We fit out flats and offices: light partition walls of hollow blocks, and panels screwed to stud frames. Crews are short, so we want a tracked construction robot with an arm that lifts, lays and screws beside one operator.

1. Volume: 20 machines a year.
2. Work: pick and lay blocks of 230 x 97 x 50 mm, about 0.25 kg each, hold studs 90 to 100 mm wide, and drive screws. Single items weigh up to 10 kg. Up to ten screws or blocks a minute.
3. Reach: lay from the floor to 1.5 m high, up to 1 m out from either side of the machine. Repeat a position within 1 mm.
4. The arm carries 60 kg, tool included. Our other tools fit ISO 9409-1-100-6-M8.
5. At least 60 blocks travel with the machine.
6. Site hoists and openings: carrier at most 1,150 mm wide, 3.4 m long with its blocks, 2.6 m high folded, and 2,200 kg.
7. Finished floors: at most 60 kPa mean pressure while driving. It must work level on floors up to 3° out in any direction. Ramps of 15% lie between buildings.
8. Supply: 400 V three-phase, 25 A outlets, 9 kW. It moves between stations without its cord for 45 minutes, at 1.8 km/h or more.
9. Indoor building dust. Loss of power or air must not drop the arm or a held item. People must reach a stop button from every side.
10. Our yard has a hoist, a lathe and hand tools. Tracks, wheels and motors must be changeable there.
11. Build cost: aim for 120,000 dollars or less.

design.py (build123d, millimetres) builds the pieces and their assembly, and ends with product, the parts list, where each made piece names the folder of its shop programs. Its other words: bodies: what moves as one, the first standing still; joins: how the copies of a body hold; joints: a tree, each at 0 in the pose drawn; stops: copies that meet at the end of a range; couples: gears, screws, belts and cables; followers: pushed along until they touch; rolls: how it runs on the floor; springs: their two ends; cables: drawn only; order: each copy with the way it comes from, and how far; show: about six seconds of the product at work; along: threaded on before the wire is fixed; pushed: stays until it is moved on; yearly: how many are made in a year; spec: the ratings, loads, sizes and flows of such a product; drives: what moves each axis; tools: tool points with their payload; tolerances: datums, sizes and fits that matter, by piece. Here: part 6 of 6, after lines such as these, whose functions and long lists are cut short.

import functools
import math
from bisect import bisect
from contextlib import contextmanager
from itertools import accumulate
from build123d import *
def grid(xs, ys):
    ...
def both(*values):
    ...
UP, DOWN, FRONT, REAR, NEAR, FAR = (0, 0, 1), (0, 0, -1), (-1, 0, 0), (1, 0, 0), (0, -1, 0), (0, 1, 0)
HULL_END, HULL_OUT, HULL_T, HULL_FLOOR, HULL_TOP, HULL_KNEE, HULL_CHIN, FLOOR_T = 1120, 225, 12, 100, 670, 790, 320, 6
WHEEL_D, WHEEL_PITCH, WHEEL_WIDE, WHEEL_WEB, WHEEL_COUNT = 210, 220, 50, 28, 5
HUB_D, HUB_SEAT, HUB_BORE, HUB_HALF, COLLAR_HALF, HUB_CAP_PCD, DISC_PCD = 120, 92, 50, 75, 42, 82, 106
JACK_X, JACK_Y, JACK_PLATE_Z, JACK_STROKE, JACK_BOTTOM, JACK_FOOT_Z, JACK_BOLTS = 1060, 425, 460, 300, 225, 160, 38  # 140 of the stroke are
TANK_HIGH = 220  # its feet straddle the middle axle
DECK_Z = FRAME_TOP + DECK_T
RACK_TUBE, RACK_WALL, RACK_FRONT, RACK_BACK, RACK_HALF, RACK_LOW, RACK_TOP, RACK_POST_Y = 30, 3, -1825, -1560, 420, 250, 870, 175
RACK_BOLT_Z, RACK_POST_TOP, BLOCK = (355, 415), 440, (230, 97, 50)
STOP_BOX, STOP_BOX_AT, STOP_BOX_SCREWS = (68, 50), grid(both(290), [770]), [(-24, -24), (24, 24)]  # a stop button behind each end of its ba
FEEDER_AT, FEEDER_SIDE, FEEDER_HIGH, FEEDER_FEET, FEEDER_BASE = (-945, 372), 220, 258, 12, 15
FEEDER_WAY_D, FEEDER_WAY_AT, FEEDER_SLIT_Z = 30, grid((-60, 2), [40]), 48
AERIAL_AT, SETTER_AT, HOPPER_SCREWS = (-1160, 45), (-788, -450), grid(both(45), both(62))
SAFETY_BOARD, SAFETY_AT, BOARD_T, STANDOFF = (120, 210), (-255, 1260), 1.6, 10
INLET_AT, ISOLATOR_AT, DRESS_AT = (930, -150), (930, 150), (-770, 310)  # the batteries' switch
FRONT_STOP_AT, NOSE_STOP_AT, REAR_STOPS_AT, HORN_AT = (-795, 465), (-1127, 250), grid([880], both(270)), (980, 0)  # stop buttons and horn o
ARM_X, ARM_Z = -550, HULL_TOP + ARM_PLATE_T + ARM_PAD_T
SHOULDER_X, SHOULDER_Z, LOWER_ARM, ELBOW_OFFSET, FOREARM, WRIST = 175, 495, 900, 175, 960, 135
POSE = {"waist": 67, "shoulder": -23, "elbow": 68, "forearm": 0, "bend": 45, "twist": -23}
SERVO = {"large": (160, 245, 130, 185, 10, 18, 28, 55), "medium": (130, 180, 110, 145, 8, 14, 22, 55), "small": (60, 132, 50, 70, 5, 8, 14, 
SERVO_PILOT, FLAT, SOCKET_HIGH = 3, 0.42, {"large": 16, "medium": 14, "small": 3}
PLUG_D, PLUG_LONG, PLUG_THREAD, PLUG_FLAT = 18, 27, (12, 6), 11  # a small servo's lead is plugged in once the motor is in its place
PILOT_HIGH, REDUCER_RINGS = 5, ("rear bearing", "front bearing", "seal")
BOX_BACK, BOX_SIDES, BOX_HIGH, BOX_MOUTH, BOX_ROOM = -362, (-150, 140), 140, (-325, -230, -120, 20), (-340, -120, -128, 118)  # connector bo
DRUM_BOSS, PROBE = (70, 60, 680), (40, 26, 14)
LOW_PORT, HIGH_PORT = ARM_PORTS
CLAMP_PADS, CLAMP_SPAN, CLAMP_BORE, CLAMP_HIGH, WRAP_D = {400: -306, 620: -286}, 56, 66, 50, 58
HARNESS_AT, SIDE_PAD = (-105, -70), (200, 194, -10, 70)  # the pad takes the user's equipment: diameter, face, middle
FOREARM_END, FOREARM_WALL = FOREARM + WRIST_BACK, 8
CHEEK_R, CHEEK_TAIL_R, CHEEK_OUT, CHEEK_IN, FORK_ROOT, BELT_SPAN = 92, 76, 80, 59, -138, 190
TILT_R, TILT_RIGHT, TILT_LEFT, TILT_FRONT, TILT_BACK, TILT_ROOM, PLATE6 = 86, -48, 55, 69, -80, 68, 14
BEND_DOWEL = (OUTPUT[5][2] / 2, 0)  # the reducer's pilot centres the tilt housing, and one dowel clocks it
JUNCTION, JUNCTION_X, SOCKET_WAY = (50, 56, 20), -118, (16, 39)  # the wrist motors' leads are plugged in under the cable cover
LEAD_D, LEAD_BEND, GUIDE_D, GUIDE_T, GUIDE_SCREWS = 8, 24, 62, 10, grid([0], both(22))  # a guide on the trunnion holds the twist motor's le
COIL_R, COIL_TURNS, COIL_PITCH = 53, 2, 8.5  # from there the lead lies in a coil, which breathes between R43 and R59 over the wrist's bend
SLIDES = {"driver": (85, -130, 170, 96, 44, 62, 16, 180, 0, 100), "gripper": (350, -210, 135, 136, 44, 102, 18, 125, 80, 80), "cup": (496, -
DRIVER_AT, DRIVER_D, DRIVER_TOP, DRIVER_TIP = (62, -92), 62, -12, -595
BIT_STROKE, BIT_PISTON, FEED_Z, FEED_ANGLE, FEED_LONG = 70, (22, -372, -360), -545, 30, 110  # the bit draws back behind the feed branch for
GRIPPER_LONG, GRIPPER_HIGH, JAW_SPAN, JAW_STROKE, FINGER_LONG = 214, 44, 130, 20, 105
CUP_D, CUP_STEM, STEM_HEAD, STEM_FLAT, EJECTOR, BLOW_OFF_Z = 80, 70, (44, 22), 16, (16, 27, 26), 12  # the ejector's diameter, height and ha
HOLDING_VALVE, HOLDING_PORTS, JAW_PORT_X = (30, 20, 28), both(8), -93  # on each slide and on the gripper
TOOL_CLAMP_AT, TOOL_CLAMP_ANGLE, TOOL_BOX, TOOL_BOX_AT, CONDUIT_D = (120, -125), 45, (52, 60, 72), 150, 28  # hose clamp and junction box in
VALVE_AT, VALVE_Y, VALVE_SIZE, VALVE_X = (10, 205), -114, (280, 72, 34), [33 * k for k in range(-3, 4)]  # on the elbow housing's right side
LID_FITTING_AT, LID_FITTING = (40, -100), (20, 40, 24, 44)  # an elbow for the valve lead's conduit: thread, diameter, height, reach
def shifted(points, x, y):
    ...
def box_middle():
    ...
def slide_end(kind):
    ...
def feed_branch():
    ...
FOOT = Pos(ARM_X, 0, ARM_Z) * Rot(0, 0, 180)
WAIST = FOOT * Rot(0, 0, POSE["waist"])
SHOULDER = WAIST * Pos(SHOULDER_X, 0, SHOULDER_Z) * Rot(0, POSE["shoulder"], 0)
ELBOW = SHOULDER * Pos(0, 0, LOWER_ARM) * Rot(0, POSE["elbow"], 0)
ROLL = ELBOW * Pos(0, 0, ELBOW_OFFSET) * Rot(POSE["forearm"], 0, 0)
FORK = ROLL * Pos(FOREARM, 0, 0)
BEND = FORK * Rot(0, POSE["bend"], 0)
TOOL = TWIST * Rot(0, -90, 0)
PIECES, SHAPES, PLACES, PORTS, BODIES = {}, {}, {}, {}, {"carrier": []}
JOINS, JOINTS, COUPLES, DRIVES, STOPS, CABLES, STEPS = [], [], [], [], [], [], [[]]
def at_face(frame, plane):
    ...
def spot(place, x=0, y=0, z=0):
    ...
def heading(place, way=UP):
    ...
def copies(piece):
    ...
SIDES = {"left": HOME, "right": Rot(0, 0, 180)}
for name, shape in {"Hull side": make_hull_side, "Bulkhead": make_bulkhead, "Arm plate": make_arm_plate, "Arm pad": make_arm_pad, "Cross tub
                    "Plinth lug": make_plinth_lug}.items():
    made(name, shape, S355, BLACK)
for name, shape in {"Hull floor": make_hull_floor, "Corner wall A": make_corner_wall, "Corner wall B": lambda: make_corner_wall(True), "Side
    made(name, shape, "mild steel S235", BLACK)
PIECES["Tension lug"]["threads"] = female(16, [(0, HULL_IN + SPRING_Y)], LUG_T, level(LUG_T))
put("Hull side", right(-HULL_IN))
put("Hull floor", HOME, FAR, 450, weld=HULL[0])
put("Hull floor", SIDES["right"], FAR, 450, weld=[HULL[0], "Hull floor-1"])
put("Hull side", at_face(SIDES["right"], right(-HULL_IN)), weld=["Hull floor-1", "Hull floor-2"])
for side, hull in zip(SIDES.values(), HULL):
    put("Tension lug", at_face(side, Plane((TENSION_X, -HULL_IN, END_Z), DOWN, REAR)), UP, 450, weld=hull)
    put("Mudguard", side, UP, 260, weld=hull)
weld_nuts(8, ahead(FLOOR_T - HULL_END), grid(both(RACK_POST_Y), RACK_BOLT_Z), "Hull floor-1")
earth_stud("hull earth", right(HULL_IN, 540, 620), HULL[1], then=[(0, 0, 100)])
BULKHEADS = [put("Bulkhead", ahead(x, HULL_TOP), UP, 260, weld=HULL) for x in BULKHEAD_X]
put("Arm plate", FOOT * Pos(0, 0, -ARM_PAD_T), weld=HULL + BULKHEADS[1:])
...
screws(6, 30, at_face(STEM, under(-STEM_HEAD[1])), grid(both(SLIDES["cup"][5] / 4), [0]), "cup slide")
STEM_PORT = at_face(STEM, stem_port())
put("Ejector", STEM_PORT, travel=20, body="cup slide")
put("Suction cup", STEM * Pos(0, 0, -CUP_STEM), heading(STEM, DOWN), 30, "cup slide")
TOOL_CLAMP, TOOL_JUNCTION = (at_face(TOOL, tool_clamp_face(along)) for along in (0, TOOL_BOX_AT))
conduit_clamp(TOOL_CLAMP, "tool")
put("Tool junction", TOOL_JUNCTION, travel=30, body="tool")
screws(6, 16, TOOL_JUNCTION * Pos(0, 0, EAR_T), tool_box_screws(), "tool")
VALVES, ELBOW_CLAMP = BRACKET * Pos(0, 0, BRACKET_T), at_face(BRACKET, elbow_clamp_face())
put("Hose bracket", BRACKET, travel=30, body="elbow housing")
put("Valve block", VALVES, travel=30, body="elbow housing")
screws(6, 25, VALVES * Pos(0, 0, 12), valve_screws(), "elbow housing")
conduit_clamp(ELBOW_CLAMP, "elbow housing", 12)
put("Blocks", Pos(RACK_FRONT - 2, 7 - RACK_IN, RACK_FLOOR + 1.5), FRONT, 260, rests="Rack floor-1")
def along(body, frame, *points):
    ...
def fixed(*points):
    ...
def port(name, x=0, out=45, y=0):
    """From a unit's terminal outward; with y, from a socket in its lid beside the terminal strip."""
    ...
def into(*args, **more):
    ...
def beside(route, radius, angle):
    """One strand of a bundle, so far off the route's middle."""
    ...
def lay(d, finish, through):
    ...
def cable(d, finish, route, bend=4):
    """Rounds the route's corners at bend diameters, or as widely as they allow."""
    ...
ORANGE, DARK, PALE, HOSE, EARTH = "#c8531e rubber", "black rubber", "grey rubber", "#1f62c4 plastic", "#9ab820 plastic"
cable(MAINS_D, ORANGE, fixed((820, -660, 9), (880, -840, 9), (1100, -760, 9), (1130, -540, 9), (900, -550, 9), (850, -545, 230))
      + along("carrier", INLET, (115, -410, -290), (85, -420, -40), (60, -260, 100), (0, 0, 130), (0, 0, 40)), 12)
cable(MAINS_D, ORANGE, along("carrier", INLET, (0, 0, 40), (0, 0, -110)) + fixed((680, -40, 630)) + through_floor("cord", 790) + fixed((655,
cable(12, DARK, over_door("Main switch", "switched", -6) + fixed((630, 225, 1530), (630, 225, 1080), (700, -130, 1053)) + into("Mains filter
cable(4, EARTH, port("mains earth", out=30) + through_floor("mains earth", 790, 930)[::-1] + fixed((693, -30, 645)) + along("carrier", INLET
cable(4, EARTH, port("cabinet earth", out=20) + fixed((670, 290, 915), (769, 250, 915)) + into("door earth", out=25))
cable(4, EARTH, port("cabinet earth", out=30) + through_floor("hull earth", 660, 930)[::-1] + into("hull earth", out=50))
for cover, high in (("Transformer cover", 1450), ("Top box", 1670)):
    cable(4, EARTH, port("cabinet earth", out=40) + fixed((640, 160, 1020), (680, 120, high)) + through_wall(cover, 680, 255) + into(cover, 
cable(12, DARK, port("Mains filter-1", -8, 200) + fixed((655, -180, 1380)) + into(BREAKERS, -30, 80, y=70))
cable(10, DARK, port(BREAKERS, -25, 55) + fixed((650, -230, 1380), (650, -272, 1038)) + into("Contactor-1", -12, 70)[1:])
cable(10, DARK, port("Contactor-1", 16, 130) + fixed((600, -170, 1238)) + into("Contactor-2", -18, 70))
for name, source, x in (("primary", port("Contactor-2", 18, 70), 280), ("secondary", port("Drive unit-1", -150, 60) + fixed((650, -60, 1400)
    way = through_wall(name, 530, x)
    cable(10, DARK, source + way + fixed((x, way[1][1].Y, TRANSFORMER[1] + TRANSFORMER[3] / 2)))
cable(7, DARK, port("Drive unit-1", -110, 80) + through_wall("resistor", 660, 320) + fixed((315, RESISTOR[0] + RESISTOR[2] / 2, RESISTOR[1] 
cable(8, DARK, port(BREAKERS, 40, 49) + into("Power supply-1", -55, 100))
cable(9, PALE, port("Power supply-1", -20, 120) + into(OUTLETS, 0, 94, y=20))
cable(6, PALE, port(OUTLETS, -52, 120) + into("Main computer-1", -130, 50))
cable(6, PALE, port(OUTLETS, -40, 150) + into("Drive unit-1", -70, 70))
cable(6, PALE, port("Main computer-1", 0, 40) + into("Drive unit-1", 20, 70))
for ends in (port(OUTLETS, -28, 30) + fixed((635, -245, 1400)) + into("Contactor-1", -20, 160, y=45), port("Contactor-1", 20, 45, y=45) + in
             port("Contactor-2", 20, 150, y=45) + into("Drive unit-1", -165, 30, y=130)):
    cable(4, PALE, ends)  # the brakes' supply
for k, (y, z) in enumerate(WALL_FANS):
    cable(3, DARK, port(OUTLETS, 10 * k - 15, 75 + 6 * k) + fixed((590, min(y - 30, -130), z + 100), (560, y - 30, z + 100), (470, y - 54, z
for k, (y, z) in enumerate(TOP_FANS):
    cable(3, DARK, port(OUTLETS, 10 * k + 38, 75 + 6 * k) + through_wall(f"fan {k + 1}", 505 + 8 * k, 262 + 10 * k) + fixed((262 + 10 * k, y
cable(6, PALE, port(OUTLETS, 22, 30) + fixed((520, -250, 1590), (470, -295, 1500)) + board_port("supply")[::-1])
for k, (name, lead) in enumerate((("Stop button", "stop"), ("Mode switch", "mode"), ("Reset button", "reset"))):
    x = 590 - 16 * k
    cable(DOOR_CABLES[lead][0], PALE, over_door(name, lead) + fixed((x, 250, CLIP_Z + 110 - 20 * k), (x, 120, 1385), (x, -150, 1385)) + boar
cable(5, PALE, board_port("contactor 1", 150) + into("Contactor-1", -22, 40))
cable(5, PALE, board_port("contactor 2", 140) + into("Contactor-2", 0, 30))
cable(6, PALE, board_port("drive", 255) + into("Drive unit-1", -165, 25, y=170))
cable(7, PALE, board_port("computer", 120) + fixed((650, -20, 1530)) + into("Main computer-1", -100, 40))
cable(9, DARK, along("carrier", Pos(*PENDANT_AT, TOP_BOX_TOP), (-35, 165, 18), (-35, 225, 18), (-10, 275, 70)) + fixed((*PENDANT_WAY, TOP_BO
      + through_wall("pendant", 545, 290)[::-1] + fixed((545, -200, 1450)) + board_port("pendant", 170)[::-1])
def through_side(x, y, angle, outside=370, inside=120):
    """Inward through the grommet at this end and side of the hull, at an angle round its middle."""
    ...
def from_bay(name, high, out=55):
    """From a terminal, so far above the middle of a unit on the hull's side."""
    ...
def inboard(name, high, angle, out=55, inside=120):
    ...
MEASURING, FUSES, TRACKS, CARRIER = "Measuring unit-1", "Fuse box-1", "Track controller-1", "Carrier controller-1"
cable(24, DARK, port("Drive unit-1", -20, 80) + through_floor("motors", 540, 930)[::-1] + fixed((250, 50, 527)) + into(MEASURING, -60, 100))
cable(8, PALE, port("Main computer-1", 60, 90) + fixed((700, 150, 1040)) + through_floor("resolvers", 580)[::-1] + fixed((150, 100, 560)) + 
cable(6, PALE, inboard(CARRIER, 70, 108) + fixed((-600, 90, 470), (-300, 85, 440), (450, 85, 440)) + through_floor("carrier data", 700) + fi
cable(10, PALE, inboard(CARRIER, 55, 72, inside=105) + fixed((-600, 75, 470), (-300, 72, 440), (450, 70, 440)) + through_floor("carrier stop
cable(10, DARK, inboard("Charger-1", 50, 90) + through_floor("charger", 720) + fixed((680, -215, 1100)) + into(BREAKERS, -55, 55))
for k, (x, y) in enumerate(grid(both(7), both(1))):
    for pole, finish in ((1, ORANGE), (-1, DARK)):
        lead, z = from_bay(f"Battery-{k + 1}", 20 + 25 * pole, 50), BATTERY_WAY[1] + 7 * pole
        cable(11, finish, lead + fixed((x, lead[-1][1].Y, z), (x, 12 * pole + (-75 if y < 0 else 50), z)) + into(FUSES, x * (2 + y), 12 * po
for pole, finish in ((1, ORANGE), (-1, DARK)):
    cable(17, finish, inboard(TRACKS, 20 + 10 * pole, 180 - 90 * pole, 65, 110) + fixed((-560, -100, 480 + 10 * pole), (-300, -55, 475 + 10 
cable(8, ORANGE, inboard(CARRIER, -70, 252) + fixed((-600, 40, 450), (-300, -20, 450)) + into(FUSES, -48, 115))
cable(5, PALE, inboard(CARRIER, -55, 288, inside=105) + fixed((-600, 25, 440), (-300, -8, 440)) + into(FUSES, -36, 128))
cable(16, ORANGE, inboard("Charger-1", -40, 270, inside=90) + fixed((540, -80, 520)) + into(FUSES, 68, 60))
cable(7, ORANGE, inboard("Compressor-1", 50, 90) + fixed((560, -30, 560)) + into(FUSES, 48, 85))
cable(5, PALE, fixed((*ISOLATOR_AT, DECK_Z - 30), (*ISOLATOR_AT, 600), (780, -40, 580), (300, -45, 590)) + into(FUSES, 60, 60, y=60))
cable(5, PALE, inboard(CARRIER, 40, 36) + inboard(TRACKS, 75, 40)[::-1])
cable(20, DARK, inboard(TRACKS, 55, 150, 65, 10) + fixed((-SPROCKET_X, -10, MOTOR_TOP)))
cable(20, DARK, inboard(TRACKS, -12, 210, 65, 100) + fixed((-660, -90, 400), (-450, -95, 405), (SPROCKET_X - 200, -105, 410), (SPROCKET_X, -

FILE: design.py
for k, (x, y) in enumerate(grid(both(1), both(1))):
    lead = inboard(TRACKS, 12 * k - 75, 295 + 22 * k, inside=100) if k else from_bay(TRACKS, -75, 110)
    lead += fixed((-600, -125 + 10 * y, 390), (560, -125 + 10 * y, 390)) * (x > 0) + (through_side(x, y, 0 if x > 0 else 216, 300)[::-1] if k else [])
    cable(7, DARK, lead + fixed((900 * x, JACK_Y * y, 620), ((JACK_X - 36) * x, JACK_Y * y, 620)))
cable(5, DARK, inboard(CARRIER, 25, 144) + fixed((-800, 40, 480), (-950, 0, 480), (-1020, 0, 600), (AERIAL_AT[0], 0, 600), (*AERIAL_AT, 660), (*AERIAL_AT, DECK_Z - 18)))
cable(4, DARK, inboard(CARRIER, 10, 0) + through_side(-1, -1, None, 400)[::-1] + fixed((*SETTER_AT, 620), (*SETTER_AT, DECK_Z - 18)))


def from_tank(y, high):
    top = HULL_FLOOR + 10 + FLOOR_T + TANK_HIGH
    return fixed((0, y, top), (0, y, high))


cable(10, HOSE, inboard("Compressor-1", -40, 270) + fixed((560, 20, 390)) + from_tank(-30, 378)[::-1])
cable(4, PALE, inboard(CARRIER, -32, 216, inside=90) + fixed((-600, 55, 420), (-300, 58, 400)) + from_tank(58, 360)[::-1])  # to the dump valve

# Stop buttons on decks and magazine, and the horn
cable(5, PALE, fixed((*FRONT_STOP_AT, DECK_Z - 45), (*FRONT_STOP_AT, 650)) + into(CARRIER, -60, 140, y=40))
cable(5, PALE, fixed((*NOSE_STOP_AT, DECK_Z - 45), (*NOSE_STOP_AT, 640), (-1120, 290, 592), (-1000, 290, 592), (-850, 400, 650)) + into(CARRIER, 75, 85, y=70))  # through the jack gusset's hole
for k, (at, deep, way) in enumerate(((REAR_STOPS_AT[0], 45, fixed((800, -300, 600)) + through_side(1, -1, 180, 300) + through_side(1, 1, 180, 490)[::-1]), (REAR_STOPS_AT[1], 45, fixed((760, 490, 640))),
                                     (HORN_AT, 30, through_side(1, 1, None, 490)[::-1]))):
    cable(5, PALE, fixed((*at, DECK_Z - deep), (*at, 640)) + way + fixed((560, 496, 638 + 7 * k), (-300, 496, 638 + 7 * k)) + into(CARRIER, -60, 100 + 15 * k, y=100 - 20 * k))
BOX_X, ((NEAR_BOX, BOX_Z), (FAR_BOX, _)) = RACK_BACK - RACK_TUBE + 12, STOP_BOX_AT
cable(5, DARK, fixed((BOX_X, NEAR_BOX + STOP_BOX[0] / 2, BOX_Z), (BOX_X, FAR_BOX - STOP_BOX[0] / 2, BOX_Z)))
cable(6, DARK, fixed((BOX_X, FAR_BOX, BOX_Z - STOP_BOX[0] / 2), (BOX_X, FAR_BOX, 320), (-1540, 194, 286), (-1480, 194, 268), (-1170, 194, 268), (-1150, 240, 300), (-980, 240, 330), (-960, 232, 520), (-760, 300, 540))
      + into(CARRIER, 60, 60, y=40))

# The arm's harness: through the hollow waist, inside the lower arm, through the hollow forearm reducer and the wrist's trunnion
UP_WAIST = fixed((-200, 50, 488), (-430, 10, 488), (ARM_X, 0, 488)) + along("carrier", FOOT, (0, 0, 60), (0, 0, 130)) + along("turning frame", WAIST, (0, 0, 225), (-6, 0, 290))
ELBOW_SLACK = along("lower arm", SHOULDER, (-130, -305, 700), (-170, -240, 540), (-300, -170, 560))  # a loop for the elbow's whole range hangs behind the lower arm
UP_ARM = (along("turning frame", WAIST, (-12, -30, 350), (-25, -150, 325), (10, -255, 285), (90, -350, 285), (130, -400, 370))
          + along("lower arm", SHOULDER, (-70, -385, 110), (0, -370, LOW_PORT), (0, -268, LOW_PORT), (0, -252, 340), (0, -222, 640), (0, -220, HIGH_PORT), (0, -310, HIGH_PORT)) + ELBOW_SLACK
          + along("elbow housing", ELBOW, (HARNESS_AT[0], -30, -270), (HARNESS_AT[0], -HARNESS_AT[1], -240), (HARNESS_AT[0], -HARNESS_AT[1], -150), (HARNESS_AT[0], -HARNESS_AT[1], -90)))
TO_WRIST = along("elbow housing", ELBOW, (-105, 50, 120), (-30, 0, ELBOW_OFFSET), (200, 0, ELBOW_OFFSET)) + along("forearm", ROLL, (420, 0, 0), (FOREARM_END - 30, 0, 0))
WINDOW_X, PLUG_Y, PLUGS_X = -BELT_SPAN - SERVO["small"][0] / 2 - SOCKET_HIGH["small"] - PLUG_FLAT / 2, CHEEK_OUT + 13, [JUNCTION_X + end for end in both(JUNCTION[0] / 2)]


def to_junction(z):
    """Past the bend motor, and under the cable cover."""
    return along("forearm", FORK, (WINDOW_X, 0 if z else PLUG_LONG - 14, z), (WINDOW_X, PLUG_Y, z), (PLUGS_X[0], PLUG_Y, z))

for k, (name, d, angle, rest) in enumerate((
        ("waist", 12, 120, along("turning frame", WAIST, (-10, 50, 340), (-30, 150, 347)) + into("waist", out=50)), ("shoulder", 15, 200, along("turning frame", WAIST, (0, 40, 400)) + into("shoulder", out=60)),
        ("elbow", 12, 280, along("elbow housing", ELBOW, (-132, 65, -55)) + into("elbow", out=60)), ("forearm", 8, 335, along("elbow housing", ELBOW, (-100, 110, 100), (20, 140, ELBOW_OFFSET)) + into("forearm", out=28)),
        ("bend", 8, 20, beside(TO_WRIST, 5, 0) + to_junction(-16)), ("twist", 8, 65, beside(TO_WRIST, 5, 180) + to_junction(16)))):
    cable(d, DARK, port(MEASURING, 17 * k - 15, 55, y=36 + 14 * (k % 2)) + beside(UP_WAIST + UP_ARM * (k > 1), 11.5, angle) + rest)
cable(LEAD_D, DARK, to_junction(0))  # the bend motor's own lead
cable(6, PALE, along("turning frame", ON_DRUM, (0, PROBE[1] / 2, PROBE[2] / 2), (0, 75, PROBE[2] / 2)) + along("turning frame", WAIST, (165, 30, 630), (120, 77, 592), (30, 77, 592)) + into("shoulder", 11, 50), 12)


def wrist_coil():
    """The twist motor's own lead: up the trunnion, out through its guide, and round the bend axis to the junction."""
    low, first, last = CHEEK_OUT + GUIDE_T - LEAD_D / 2, POSE["bend"] + 45, 360 * COIL_TURNS + 135
    on = lambda body, frame, p, way: (body, Vector(spot(frame, *p)), heading(frame, way))
    lead = [on("tilt housing", PORTS["twist"][1], (0, 0, 0), UP), on("tilt housing", BEND, (LEAD_BEND, low, 0), REAR), on("tilt housing", BEND, (2 * LEAD_BEND, low, -LEAD_BEND), DOWN)]
    for angle in range(first, last + 1, 45):
        r = max(COIL_R, LEAD_BEND * (1 + math.sqrt(2)) - (angle - first) / 30)
        lead.append(on("tilt housing" if 2 * angle < first + last else "forearm", FORK * Rot(0, angle, 0), (r, low + COIL_PITCH * (angle - first) / 360, 0), DOWN))
    return lead + [on("forearm", FORK, (PLUGS_X[1], PLUG_Y + 3, -8), FRONT)]


lay(LEAD_D, DARK, wrist_coil())
BRAKE_PLUG = shifted([box_middle()], -28, 0)[0]
cable(7, PALE, port(MEASURING, 60, 60) + fixed((-270, 80, 505), (-440, 55, 505), (-490, 45, 600)) + along("carrier", FOOT, (-90, -45, 40), (-240, -50, 45), (*BRAKE_PLUG, 60), (*BRAKE_PLUG, BOX_HIGH - STANDOFF - BOARD_T)))

# The dress pack: up the outside of the lower arm to the valves, then under the forearm and round the wrist to the tool. It is clamped on lower arm, elbow and tool, and slides in the ring on the wrist
TO_DECK = fixed((*DRESS_AT, 560), (*DRESS_AT, 700), (*DRESS_AT, 820))
UP_OUTSIDE = along("lower arm", SHOULDER, (10, -400, -150), (0, -385, 120), *((0, y - CLAMP_HIGH, z + s) for z, y in CLAMP_PADS.items() for s in both(50)), (0, -350, 730), (0, -415, 860), (0, -390, 1020), (0, -280, 1120))
OVER_ELBOW = along("elbow housing", ELBOW, (-100, -215, 215), (40, -300, 240))
# A loop under the forearm lets forearm and tool each turn half round either way; the tool draws its share through the ring
WRIST_SLACK = along("elbow housing", ELBOW, (280, -80, 0), (210, 150, -220)) + along("forearm", ROLL, (480, 320, -360), (600, 150, -115))
OUT_TO_TOOL = (along("elbow housing", ELBOW, (150, -370, 235)) + along("elbow housing", ELBOW_CLAMP, *((0, y, CLAMP_HIGH) for y in (-85, 65))) + WRIST_SLACK
               + along("forearm", WRIST_CLAMP, *((0, y, CLAMP_HIGH) for y in both(80))) + along("forearm", ROLL, (920, 185, -140))
               + along("tool", TOOL, (-30, 170, 10)) + along("tool", TOOL_CLAMP, *((0, y, CLAMP_HIGH) for y in (-75, 45))))
SLACK = fixed((-700, 440, 900), (-450, 490, 800), (-400, 300, 810), (-640, 270, 920), (-900, 110, 930))  # a loop for the waist's whole turn lies behind the foot
SUPPLY = TO_DECK + SLACK + UP_OUTSIDE
cable(CONDUIT_D, DARK, from_bay(CARRIER, -22, 130) + fixed((-740, 440, 520)) + SUPPLY + OVER_ELBOW + OUT_TO_TOOL[:-1] + along("tool", TOOL_JUNCTION, (0, -TOOL_BOX[1] / 2, CLAMP_HIGH)), 10)
AIR = [from_tank(20 * k, 378) + fixed((-560, 90 + 12 * k, 400)) + through_side(-1, 1, angle, 300, 130)[::-1] for k, angle in enumerate((324, None, 180))]
for k, angle in enumerate((80, 120)):
    cable(10, HOSE, AIR[k] + beside(SUPPLY, 22, angle)[1:] + along("elbow housing", VALVES, (-200, 20 * k - 10, 50), (-190, 20 * k - 10, 6), (-VALVE_SIZE[0] / 2, 20 * k - 10, 6)), 20)
cable(9, ORANGE, from_bay(CARRIER, -5, 100) + fixed((-740, 400, 540)) + beside(SUPPLY, 22, 200)[:-3] + along("elbow housing", ELBOW, (-20, -370, 40), (100, -390, 170)) + beside(OUT_TO_TOOL, 22, 203)[1:]
      + along("tool", TOOL_JUNCTION, (0, -70, 18), (0, -TOOL_BOX[1] / 2, 18)), 20)  # 48 V for the screwdriver
for stretch in (UP_OUTSIDE[2:6], OUT_TO_TOOL[2:9]):
    cable(WRAP_D, DARK, stretch)  # the bundle's protective wrap
FEEDER_WAYS = [FEEDER * Pos(x, -FEEDER_SIDE / 2, z) for x, z in FEEDER_WAY_AT]
cable(5, DARK, from_bay(CARRIER, -42, 90) + beside(TO_DECK, 22, 290) + fixed((-800, 215, 790)) + along("carrier", FEEDER_WAYS[0], (6, -45, 0), (6, 30, 0), (22, 64, 0)))
cable(8, HOSE, AIR[2] + beside(TO_DECK, 22, 250)[1:] + fixed((-810, 205, 800)) + along("carrier", FEEDER_WAYS[0], (-4, -55, 0), (-4, 45, 0), (8, 80, 0)))
cable(12, HOSE, along("carrier", FEEDER_WAYS[1], (0, 50, 0), (0, -70, 0), (110, -70, 30)) + beside(SUPPLY, 22, 160)[len(TO_DECK):] + along("elbow housing", ELBOW, (0, -320, 200)) + beside(OUT_TO_TOOL, 22, 173)[:-3]
      + along("tool", TOOL, (-70, 130, -30), (-95, 50, -90), (-80, -70, -150), (0, -175, -250)) + along("driver slide", at_face(TOOL, feed_branch()), (0, 0, FEED_LONG + 90), (0, 0, FEED_LONG)), 20)


def into_holding(name, x, high=45):
    return along(*HOLDING[name], (x, 0, HOLDING_VALVE[2] + high), (x, 0, HOLDING_VALVE[2]))


def from_junction(x, z, out):
    return along("tool", TOOL_JUNCTION, (x, TOOL_BOX[1] / 2, z), (x, TOOL_BOX[1] / 2 + out, z))


# for each valve, the last part of its hoses
CONSUMERS = ([along("tool", TOOL, (215, 45, -165 - k), (225, -40, -130), (x, -92, -190)) + along("driver slide", TOOL, (x - 20, DRIVER_AT[1], z), (DRIVER_AT[0] + r, DRIVER_AT[1], z)) for k, x, z, r in ((0, 165, -296, 30), (9, 178, -368, 22))],
             [along("tool", TOOL, (215, 45, -150 + x), (215 + x, -30, -110), (160, -30, -60 - x)) + into_holding("driver", x, 42 - x) for x in HOLDING_PORTS],
             [along("tool", TOOL, (230, 55, -160 + x), (300, 5, -135 + x)) + into_holding("gripper", x) for x in HOLDING_PORTS],
             [along("tool", TOOL, (240, 70, -160 + x), (420, 0, -140 + x)) + into_holding("cup", x) for x in HOLDING_PORTS],
             [along("tool", TOOL, (245, 35, -165 + x), (420, x - 80, -165), (450, x - 85, -300), (330, x - 90, -390)) + into_holding("jaws", x) for x in HOLDING_PORTS],
             *([along("tool", TOOL, (250, 50 + z, -170), (560, z - 5, -170), (635, z - 18, -340), (605, z - 18, -500)) + along("cup slide", STEM_PORT, (80, 0, z), (EJECTOR[2], 0, z))] for z in (EJECTOR[1], BLOW_OFF_Z)))
for k, (x, rest) in enumerate((x + side, rest) for x, hoses in zip(sorted(VALVE_X), CONSUMERS) for side, rest in zip(both(8), hoses)):
    cable(8, HOSE, along("elbow housing", VALVES, (x, VALVE_SIZE[1] / 2 + 12, 22), (x - 10, 125, 30), (x * 0.6 - 10, 70, 190)) + beside(OUT_TO_TOOL, 22, 21 * k - 87) + rest, 30)

# From the tool's junction box: the screwdriver's lead, and those of the switches on slides, gripper and ejector
cable(7, DARK, along("tool", TOOL_JUNCTION, *((x, 0, 30) for x in (TOOL_BOX[0] / 2, 95))) + along("tool", TOOL, (265, -50, -110), (170, -92, -70)) + along("driver slide", TOOL, (DRIVER_AT[0] + DRIVER_D / 2, DRIVER_AT[1], -70)), 10)
for k, (kind, way) in enumerate((("driver", [(225, 25, -290), (225, -30, -290)]), ("gripper", [(233, 25, -282), (233, -30, -282)]), ("cup", [(440, 25, -265), (440, 25, -180), (440, -33, -180), (440, -33, -260)]))):
    x, _, _, wide, *_ = SLIDES[kind]
    cable(4, DARK, from_junction(9 * k - 4, 16, 22) + along("tool", TOOL, *way, (x + math.copysign(wide / 2, way[-1][0] - x), *way[-1][1:])))
cable(4, DARK, from_junction(-14, 30, 30) + along("tool", TOOL, (290, 40, -400), (200, 30, -470)) + along("gripper slide", HAND, (-GRIPPER_LONG / 2 - 30, 0, -12), (-GRIPPER_LONG / 2, 0, -12)), 20)
cable(4, DARK, from_junction(0, 44, 30) + along("tool", TOOL, (440, 45, -400), (490, 40, -500)) + along("cup slide", STEM_PORT, (-60, 0, BLOW_OFF_Z), (-EJECTOR[2], 0, BLOW_OFF_Z)), 20)

# The valves' lead crosses the forearm, runs in a conduit to the elbow's cover, and goes down the middle of the arm's harness
LID_CONDUIT = along("elbow housing", ELBOW, (205, 152, 235), (100, 208, 255), (-110, 215, 245)) + along("elbow housing", LID_ELBOW, (185, 0, LID_FITTING[2]), (LID_FITTING[3] - 20, 0, LID_FITTING[2]))
cable(7, DARK, along("elbow housing", VALVES, (VALVE_SIZE[0] / 2, 0, 6), (190, -20, 20)) + along("elbow housing", ELBOW, (330, -135, 190), (345, -90, 285), (310, 30, 310), (240, 140, 262)) + LID_CONDUIT[:1], 20)
cable(32, DARK, LID_CONDUIT, 8)
cable(7, DARK, along("elbow housing", LID_ELBOW, (0, 0, 0), (0, 0, -70)) + along("elbow housing", ELBOW, (-105, 70, 20)) + (UP_WAIST + UP_ARM)[::-1] + into(MEASURING, 0, 70, y=70))


def plumb(x, y, z, beam):
    """The axes' values that hang the tool plumb from this point, its beam at this angle from +x."""
    waist = math.degrees(math.atan2(-y, ARM_X - x))
    out, high = math.hypot(x - ARM_X, y) - SHOULDER_X, z + WRIST - ARM_Z - SHOULDER_Z
    span, upper = math.hypot(out, high), math.hypot(FOREARM, ELBOW_OFFSET)
    corner = lambda a, b, c: math.degrees(math.acos((a * a + b * b - c * c) / (2 * a * b)))
    shoulder = math.degrees(math.atan2(out, high)) - corner(span, LOWER_ARM, upper)
    elbow = 90 - corner(LOWER_ARM, upper, span) + math.degrees(math.atan2(ELBOW_OFFSET, FOREARM))
    return posed(waist, shoulder, elbow, 0, 90 - shoulder - elbow, 180 + waist - beam)


def posed(*angles):
    return {name: round(angle - POSE[name], 1) for name, angle in zip(POSE, angles)}


END_WHEELS = [wheel for k, wheel in enumerate(ROAD_WHEELS) if k % WHEEL_COUNT in (0, WHEEL_COUNT - 1)]  # the corners of the tracks' footprint
TRAVEL, TURNING = 440, ["left track", "right track", *(wheel[0] for wheel in ROAD_WHEELS if wheel not in END_WHEELS)]
PICK, CUP_REACH = (-1679, 355), 30 + CUP_STEM - slide_end("cup")  # the flange over the third column of blocks, and the cup's lip under it
FOOT_DOWN, JAWS_SHUT = dict.fromkeys(JACKS, JACK_FOOT_Z), dict.fromkeys(JAWS, 17)
SHOW = [({**FOOT_DOWN, **plumb(-900, -620, 1700, 270), "gripper slide": -80}, 0.8), (plumb(*PICK, 1680, 270), 1), (plumb(*PICK, RACK_FLOOR + 4 + 10 * BLOCK[2] + CUP_REACH, 270), 0.6), (plumb(*PICK, 1680, 270), 0.6),
        (plumb(-800, -1350, 1500, 360), 1.1), (plumb(-800, -1350, 3 * BLOCK[2] + CUP_REACH, 360), 0.7), ({**posed(50, 10, 5, 90, 40, -90), "cup slide": -125, "gripper slide": 0}, 1), ({**JAWS_SHUT, "bit stroke": -BIT_STROKE}, 0.2),
        ({"driver slide": 100, "bit stroke": 0, "driver bit": 1440}, 0.6), ({**plumb(-900, -620, 1700, 270), **dict.fromkeys(JAWS, 0), "driver slide": 0, "cup slide": 0}, 0.9),
        (dict.fromkeys([*POSE, *JACKS], 0), 0.7), ({"roll": TRAVEL, **{name: round(math.degrees(2 * TRAVEL / WHEEL_D)) for name in TURNING}, **{f"{side} return roller": round(math.degrees(2 * TRAVEL / HUB_D)) for side in SIDES}}, 1.2)]


if __name__ == "__main__":
    assembly = Compound(children=[
        *copies("Hull side"),  # Hull side
        *copies("Bulkhead"),  # Bulkhead
        *copies("Arm plate"),  # Arm plate
        *copies("Arm pad"),  # Arm pad
        *copies("Cross tube"),  # Cross tube
        *copies("Jack plate"),  # Jack plate
        *copies("Jack gusset"),  # Jack gusset
        *copies("Tension lug"),  # Tension lug
        *copies("Plinth lug"),  # Plinth lug
        *copies("Hull floor"),  # Hull floor
        *copies("Corner wall A"),  # Corner wall A
        *copies("Corner wall B"),  # Corner wall B
        *copies("Side rail"),  # Side rail
        *copies("Mudguard"),  # Mudguard
        *copies("Weld nut M8"),  # Weld nut M8
        *copies("Earth stud"),  # Earth stud
        *copies("Hull grommet"),  # Hull grommet
        *copies("Side grommet"),  # Side grommet
        *copies("Battery grommet"),  # Battery grommet
        *copies("Track motor"),  # Track motor
        *copies("Track motor output"),  # Track motor output
        *copies("Track"),  # Track
        *copies("Wheel bearing inner"),  # Wheel bearing inner
        *copies("Wheel bearing outer"),  # Wheel bearing outer
        *copies("Wheel seal"),  # Wheel seal
        *copies("Sprocket"),  # Sprocket
        *copies("Axle"),  # Axle
        *copies("Axle keeper"),  # Axle keeper
        *copies("Roller axle"),  # Roller axle
        *copies("Idler axle"),  # Idler axle
        *copies("Wheel hub"),  # Wheel hub
        *copies("Wheel disc"),  # Wheel disc
        *copies("Bearing spacer"),  # Bearing spacer
        *copies("Axle washer"),  # Axle washer
        *copies("Hub cap"),  # Hub cap
        *copies("Idler slider"),  # Idler slider
        *copies("Slider shim"),  # Slider shim
        *copies("Idler shoe"),  # Idler shoe
        *copies("Slider liner"),  # Slider liner
        *copies("Recoil spring"),  # Recoil spring
        *copies("Spring seat"),  # Spring seat
        *copies("Lock nut"),  # Lock nut
        *copies("Tension screw"),  # Tension screw
        *copies("Cap screw M8x20"),  # Cap screw M8x20
        *copies("Cap screw M16x60"),  # Cap screw M16x60
        *copies("Cap screw M8x40"),  # Cap screw M8x40
        *copies("Cap screw M10x20"),  # Cap screw M10x20
        *copies("Button screw M4x10"),  # Button screw M4x10
        *copies("Cap screw M16x35"),  # Cap screw M16x35
        *copies("Cap screw M10x25"),  # Cap screw M10x25
        *copies("Cap screw M12x40"),  # Cap screw M12x40
        *copies("Jack case"),  # Jack case
        *copies("Jack ram"),  # Jack ram
        *copies("Jack foot"),  # Jack foot
        *copies("Foot stud"),  # Foot stud
        *copies("Battery"),  # Battery
        *copies("Track controller"),  # Track controller
        *copies("Charger"),  # Charger
        *copies("Compressor"),  # Compressor
        *copies("Carrier controller"),  # Carrier controller
        *copies("Air tank"),  # Air tank
        *copies("Fuse box"),  # Fuse box
        *copies("Measuring unit"),  # Measuring unit
        *copies("Cap screw M6x10"),  # Cap screw M6x10
        *copies("Cap screw M6x12"),  # Cap screw M6x12
        *copies("Rack rail"),  # Rack rail
        *copies("Rack rung"),  # Rack rung
        *copies("Rack upright"),  # Rack upright
        *copies("Rack beam"),  # Rack beam
        *copies("Rack post"),  # Rack post
        *copies("Rack floor"),  # Rack floor
        *copies("Rack back"),  # Rack back
        *copies("Rack end"),  # Rack end
        *copies("Blocks"),  # Blocks
        *copies("Cap screw M8x16"),  # Cap screw M8x16
        *copies("Stop box"),  # Stop box
        *copies("Button screw M5x10"),  # Button screw M5x10
        *copies("Nose panel A"),  # Nose panel A
        *copies("Chin panel A"),  # Chin panel A
        *copies("Nose panel B"),  # Nose panel B
        *copies("Chin panel B"),  # Chin panel B
        *copies("Skirt"),  # Skirt
        *copies("Skirt batten"),  # Skirt batten
        *copies("Button screw M5x8"),  # Button screw M5x8
        *copies("Aerial"),  # Aerial
        *copies("Battery switch"),  # Battery switch
        *copies("Stop button"),  # Stop button
        *copies("Horn"),  # Horn
        *copies("Tool setter"),  # Tool setter
        *copies("Mains gland"),  # Mains gland
        *copies("Deck grommet"),  # Deck grommet
        *copies("Hatch"),  # Hatch
        *copies("Front deck"),  # Front deck
        *copies("Clinch nut M6"),  # Clinch nut M6
        *copies("Panel nut M16"),  # Panel nut M16
        *copies("Panel nut M22"),  # Panel nut M22
        *copies("Middle deck"),  # Middle deck
        *copies("Clinch nut M5"),  # Clinch nut M5
        *copies("Rear deck"),  # Rear deck
        *copies("Panel nut M25"),  # Panel nut M25
        *copies("Plinth side A"),  # Plinth side A
        *copies("Plinth side B"),  # Plinth side B
        *copies("Plinth end"),  # Plinth end
        *copies("Weld nut M10"),  # Weld nut M10
        *copies("Cabinet floor"),  # Cabinet floor
        *copies("Cabinet shell"),  # Cabinet shell
        *copies("Cabinet roof"),  # Cabinet roof
        *copies("Cabinet sill"),  # Cabinet sill
        *copies("Mounting plate"),  # Mounting plate
        *copies("Breaker plate"),  # Breaker plate
        *copies("Cabinet door"),  # Cabinet door
        *copies("Transformer cover"),  # Transformer cover
        *copies("Transformer cheek"),  # Transformer cheek
        *copies("Top box"),  # Top box
        *copies("Top box cheek"),  # Top box cheek
        *copies("Roof rail"),  # Roof rail
        *copies("Safety board"),  # Safety board
        *copies("Drive unit"),  # Drive unit
        *copies("Mains filter"),  # Mains filter
        *copies("Contactor"),  # Contactor
        *copies("Main computer"),  # Main computer
        *copies("Power supply"),  # Power supply
        *copies("Branch breakers"),  # Branch breakers
        *copies("Fuse module"),  # Fuse module
        *copies("Transformer"),  # Transformer
        *copies("Brake resistor"),  # Brake resistor
        *copies("Fan"),  # Fan
        *copies("Standoff"),  # Standoff
        *copies("Cable gland"),  # Cable gland
        *copies("Fan filter"),  # Fan filter
        *copies("Exit filter"),  # Exit filter
        *copies("Entry plate"),  # Entry plate
        *copies("Pendant"),  # Pendant
        *copies("Hinge pin"),  # Hinge pin
        *copies("Hinge socket"),  # Hinge socket
        *copies("Lock case"),  # Lock case
        *copies("Lock spindle"),  # Lock spindle
        *copies("Lock cam"),  # Lock cam
        *copies("Door gasket"),  # Door gasket
        *copies("Edge guard"),  # Edge guard
        *copies("Cam washer"),  # Cam washer
        *copies("Main switch"),  # Main switch
        *copies("Mode switch"),  # Mode switch
        *copies("Reset button"),  # Reset button
        *copies("Cap screw M10x16"),  # Cap screw M10x16
        *copies("Cable clip 16"),  # Cable clip 16
        *copies("Cable clip 12"),  # Cable clip 12
        *copies("Cable clip 5"),  # Cable clip 5
        *copies("Cable clip 8"),  # Cable clip 8
        *copies("Cabinet grommet"),  # Cabinet grommet
        *copies("Top box grommet"),  # Top box grommet
        *copies("Button screw M4x25"),  # Button screw M4x25
        *copies("Cap screw M3x6"),  # Cap screw M3x6
        *copies("Button screw M4x12"),  # Button screw M4x12
        *copies("Cap screw M4x10"),  # Cap screw M4x10
        *copies("Feeder base"),  # Feeder base
        *copies("Feeder shell"),  # Feeder shell
        *copies("Feeder lid"),  # Feeder lid
        *copies("Feeder foot"),  # Feeder foot
        *copies("Bowl feeder"),  # Bowl feeder
        *copies("Feeder grommet"),  # Feeder grommet
        *copies("Hopper"),  # Hopper
        *copies("Cap screw M6x35"),  # Cap screw M6x35
        *copies("Cap screw M6x16"),  # Cap screw M6x16
        *copies("Large servo"),  # Large servo
        *copies("Large O-ring"),  # Large O-ring
        *copies("Large rotor"),  # Large rotor
        *copies("Large front bearing"),  # Large front bearing
        *copies("Large stator"),  # Large stator
        *copies("Large rear bearing"),  # Large rear bearing
        *copies("Large brake"),  # Large brake
        *copies("Large resolver"),  # Large resolver
        *copies("Medium servo"),  # Medium servo
        *copies("Medium O-ring"),  # Medium O-ring
        *copies("Medium rotor"),  # Medium rotor
        *copies("Medium front bearing"),  # Medium front bearing
        *copies("Medium stator"),  # Medium stator
        *copies("Medium rear bearing"),  # Medium rear bearing
        *copies("Medium brake"),  # Medium brake
        *copies("Medium resolver"),  # Medium resolver
        *copies("Small servo"),  # Small servo
        *copies("Small O-ring"),  # Small O-ring
        *copies("Small rotor"),  # Small rotor
        *copies("Small front bearing"),  # Small front bearing
        *copies("Small stator"),  # Small stator
        *copies("Small rear bearing"),  # Small rear bearing
        *copies("Small brake"),  # Small brake
        *copies("Small resolver"),  # Small resolver
        *copies("Waist reducer"),  # Waist reducer
        *copies("Waist reducer output"),  # Waist reducer output
        *copies("Waist input gear"),  # Waist input gear
        *copies("Waist gear O-ring"),  # Waist gear O-ring
        *copies("Waist rear bearing"),  # Waist rear bearing
        *copies("Waist front bearing"),  # Waist front bearing
        *copies("Waist seal"),  # Waist seal
        *copies("Shoulder reducer"),  # Shoulder reducer
        *copies("Shoulder reducer output"),  # Shoulder reducer output
        *copies("Shoulder input gear"),  # Shoulder input gear
        *copies("Shoulder O-ring"),  # Shoulder O-ring
        *copies("Shoulder rear bearing"),  # Shoulder rear bearing
        *copies("Shoulder front bearing"),  # Shoulder front bearing
        *copies("Shoulder seal"),  # Shoulder seal
        *copies("Elbow reducer"),  # Elbow reducer
        *copies("Elbow reducer output"),  # Elbow reducer output
        *copies("Elbow input gear"),  # Elbow input gear
        *copies("Elbow O-ring"),  # Elbow O-ring
        *copies("Elbow rear bearing"),  # Elbow rear bearing
        *copies("Elbow front bearing"),  # Elbow front bearing
        *copies("Elbow seal"),  # Elbow seal
        *copies("Forearm reducer"),  # Forearm reducer
        *copies("Forearm reducer output"),  # Forearm reducer output
        *copies("Forearm input gear"),  # Forearm input gear
        *copies("Forearm gear O-ring"),  # Forearm gear O-ring
        *copies("Forearm rear bearing"),  # Forearm rear bearing
        *copies("Forearm front bearing"),  # Forearm front bearing
        *copies("Forearm seal"),  # Forearm seal
        *copies("Bend reducer"),  # Bend reducer
        *copies("Bend reducer output"),  # Bend reducer output
        *copies("Bend input gear"),  # Bend input gear
        *copies("Bend rear bearing"),  # Bend rear bearing
        *copies("Bend front bearing"),  # Bend front bearing
        *copies("Bend seal"),  # Bend seal
        *copies("Twist reducer"),  # Twist reducer
        *copies("Twist reducer output"),  # Twist reducer output
        *copies("Twist input gear"),  # Twist input gear
        *copies("Twist O-ring"),  # Twist O-ring
        *copies("Twist rear bearing"),  # Twist rear bearing
        *copies("Twist front bearing"),  # Twist front bearing
        *copies("Twist seal"),  # Twist seal
        *copies("Foot"),  # Foot
        *copies("Turning frame"),  # Turning frame
        *copies("Lower arm"),  # Lower arm
        *copies("Elbow housing"),  # Elbow housing
        *copies("Elbow cover"),  # Elbow cover
        *copies("Forearm"),  # Forearm
        *copies("Wrist housing"),  # Wrist housing
        *copies("Tilt housing"),  # Tilt housing
        *copies("Belt cover"),  # Belt cover
        *copies("Cable cover"),  # Cable cover
        *copies("Foot cover"),  # Foot cover
        *copies("Shoulder hub cover"),  # Shoulder hub cover
        *copies("Elbow hub cover"),  # Elbow hub cover
        *copies("Tilt cap"),  # Tilt cap
        *copies("Elbow motor plate"),  # Elbow motor plate
        *copies("Roll motor plate"),  # Roll motor plate
        *copies("Twist motor plate"),  # Twist motor plate
        *copies("Bend motor plate"),  # Bend motor plate
        *copies("Trunnion"),  # Trunnion
        *copies("Tool flange"),  # Tool flange
        *copies("Stop pin"),  # Stop pin
        *copies("Lever cap"),  # Lever cap
        *copies("Lead guide"),  # Lead guide
        *copies("Stop lever"),  # Stop lever
        *copies("Membrane"),  # Membrane
        *copies("Brake board"),  # Brake board
        *copies("Conduit clamp"),  # Conduit clamp
        *copies("Buffer"),  # Buffer
        *copies("Foot dowel"),  # Foot dowel
        *copies("Stop dowel"),  # Stop dowel
        *copies("Motor plug"),  # Motor plug
        *copies("Angled plug"),  # Angled plug
        *copies("Conduit elbow"),  # Conduit elbow
        *copies("Tool dowel"),  # Tool dowel
        *copies("Wrist bearing inner"),  # Wrist bearing inner
        *copies("Wrist bearing outer"),  # Wrist bearing outer
        *copies("Motor pulley"),  # Motor pulley
        *copies("Input pulley"),  # Input pulley
        *copies("Set screw"),  # Set screw
        *copies("Grease plug"),  # Grease plug
        *copies("Wave washer"),  # Wave washer
        *copies("Wrist junction"),  # Wrist junction
        *copies("Cable sleeve"),  # Cable sleeve
        *copies("Hole cap"),  # Hole cap
        *copies("Damper"),  # Damper
        *copies("Lever pivot"),  # Lever pivot
        *copies("Timing belt"),  # Timing belt
        *copies("Cap screw M12x80"),  # Cap screw M12x80
        *copies("Cap screw M8x30"),  # Cap screw M8x30
        *copies("Cap screw M16x65"),  # Cap screw M16x65
        *copies("Button screw M5x12"),  # Button screw M5x12
        *copies("Cap screw M12x45"),  # Cap screw M12x45
        *copies("Button screw M8x12"),  # Button screw M8x12
        *copies("Cap screw M10x35"),  # Cap screw M10x35
        *copies("Temperature probe"),  # Temperature probe
        *copies("Cap screw M16x40"),  # Cap screw M16x40
        *copies("Cap screw M10x45"),  # Cap screw M10x45
        *copies("Button screw M8x20"),  # Button screw M8x20
        *copies("Cap screw M8x45"),  # Cap screw M8x45
        *copies("Cap screw M5x16"),  # Cap screw M5x16
        *copies("Panel nut M20"),  # Panel nut M20
        *copies("Cap screw M6x20"),  # Cap screw M6x20
        *copies("Cap screw M5x20"),  # Cap screw M5x20
        *copies("Cap screw M5x35"),  # Cap screw M5x35
        *copies("Cap screw M5x40"),  # Cap screw M5x40
        *copies("Button screw M4x16"),  # Button screw M4x16
        *copies("Cap screw M4x20"),  # Cap screw M4x20
        *copies("Cap screw M4x16"),  # Cap screw M4x16
        *copies("Tool adapter"),  # Tool adapter
        *copies("Tool frame"),  # Tool frame
        *copies("Driver bracket"),  # Driver bracket
        *copies("Finger"),  # Finger
        *copies("Cup stem"),  # Cup stem
        *copies("Finger pad"),  # Finger pad
        *copies("Hose bracket"),  # Hose bracket
        *copies("Driver motor"),  # Driver motor
        *copies("Driver nose"),  # Driver nose
        *copies("Driver piston"),  # Driver piston
        *copies("Driver bit"),  # Driver bit
        *copies("Gripper body"),  # Gripper body
        *copies("Gripper jaw"),  # Gripper jaw
        *copies("Suction cup"),  # Suction cup
        *copies("Ejector"),  # Ejector
        *copies("Holding valve"),  # Holding valve
        *copies("Valve block"),  # Valve block
        *copies("Tool junction"),  # Tool junction
        *copies("Driver cylinder"),  # Driver cylinder
        *copies("Driver rods"),  # Driver rods
        *copies("Cap screw M6x25"),  # Cap screw M6x25
        *copies("Gripper cylinder"),  # Gripper cylinder
        *copies("Gripper rods"),  # Gripper rods
        *copies("Cup cylinder"),  # Cup cylinder
        *copies("Cup rods"),  # Cup rods
        *copies("Cap screw M6x55"),  # Cap screw M6x55
        *copies("Cap screw M6x30"),  # Cap screw M6x30
    ])

product = {
    "name": "Tracked construction robot with a six-axis arm",
    "yearly": 20,
    # The joints' ranges are the arm's own. The controller's safe zones keep arm and tool off cabinet, deck and magazine, over which it lifts the tool before the waist turns; with these hoses it holds forearm and twist to 180 either way and the elbow above -120.
    # It keeps the arm's moment on the deck under 5 kN m, of the 7.3 that the jacks bear, also in a stop, which is braked along the path before the safety board's delayed channels drop.
    # It shortens the reach for loads that hang beyond the wrist centre, so that the shoulder stays within its rated torque.
    # The drive unit's safe position limits slow the waist to 7 degrees a second before its stop. The magazine is for these light blocks, 25 kg at most.
    "pieces": PIECES, "bodies": BODIES, "joins": JOINS, "joints": JOINTS, "stops": STOPS, "couples": COUPLES, "springs": SPRINGS, "drives": DRIVES,
    "followers": [{"joint": "stop lever", "between": ["Lever cap-1", "Stop pin-1"], "pushed": True}],
    "rolls": {"along": FRONT, "wheels": END_WHEELS},
    "tools": [{"on": "Tool flange-1", "at": spot(TOOL), "payload_kg": 42}],  # the arm's 60 kg less the tool that is drawn, whose cup and jaws take 10 kg
    "cables": CABLES,
    "tolerances": {"Tilt housing": {"datums": [[0, TILT_RIGHT, TILT_R / 2], [0, TILT_RIGHT + PILOT_HIGH, 0]], "features": [{"at": [BEND_DOWEL[0], TILT_RIGHT + PILOT_HIGH, BEND_DOWEL[1]], "size": "H7", "position": 0.04}]},
                   "together": [["Tool adapter", "Tool frame"]]},
    "order": STEPS[0],
    "show": [{"move": move, "seconds": seconds} for move, seconds in SHOW],
    "spec": {"grams": 1750000, "volts": 400, "watts": 9000, "mates": [["Tool flange-1", "PCD 100"]]},
}
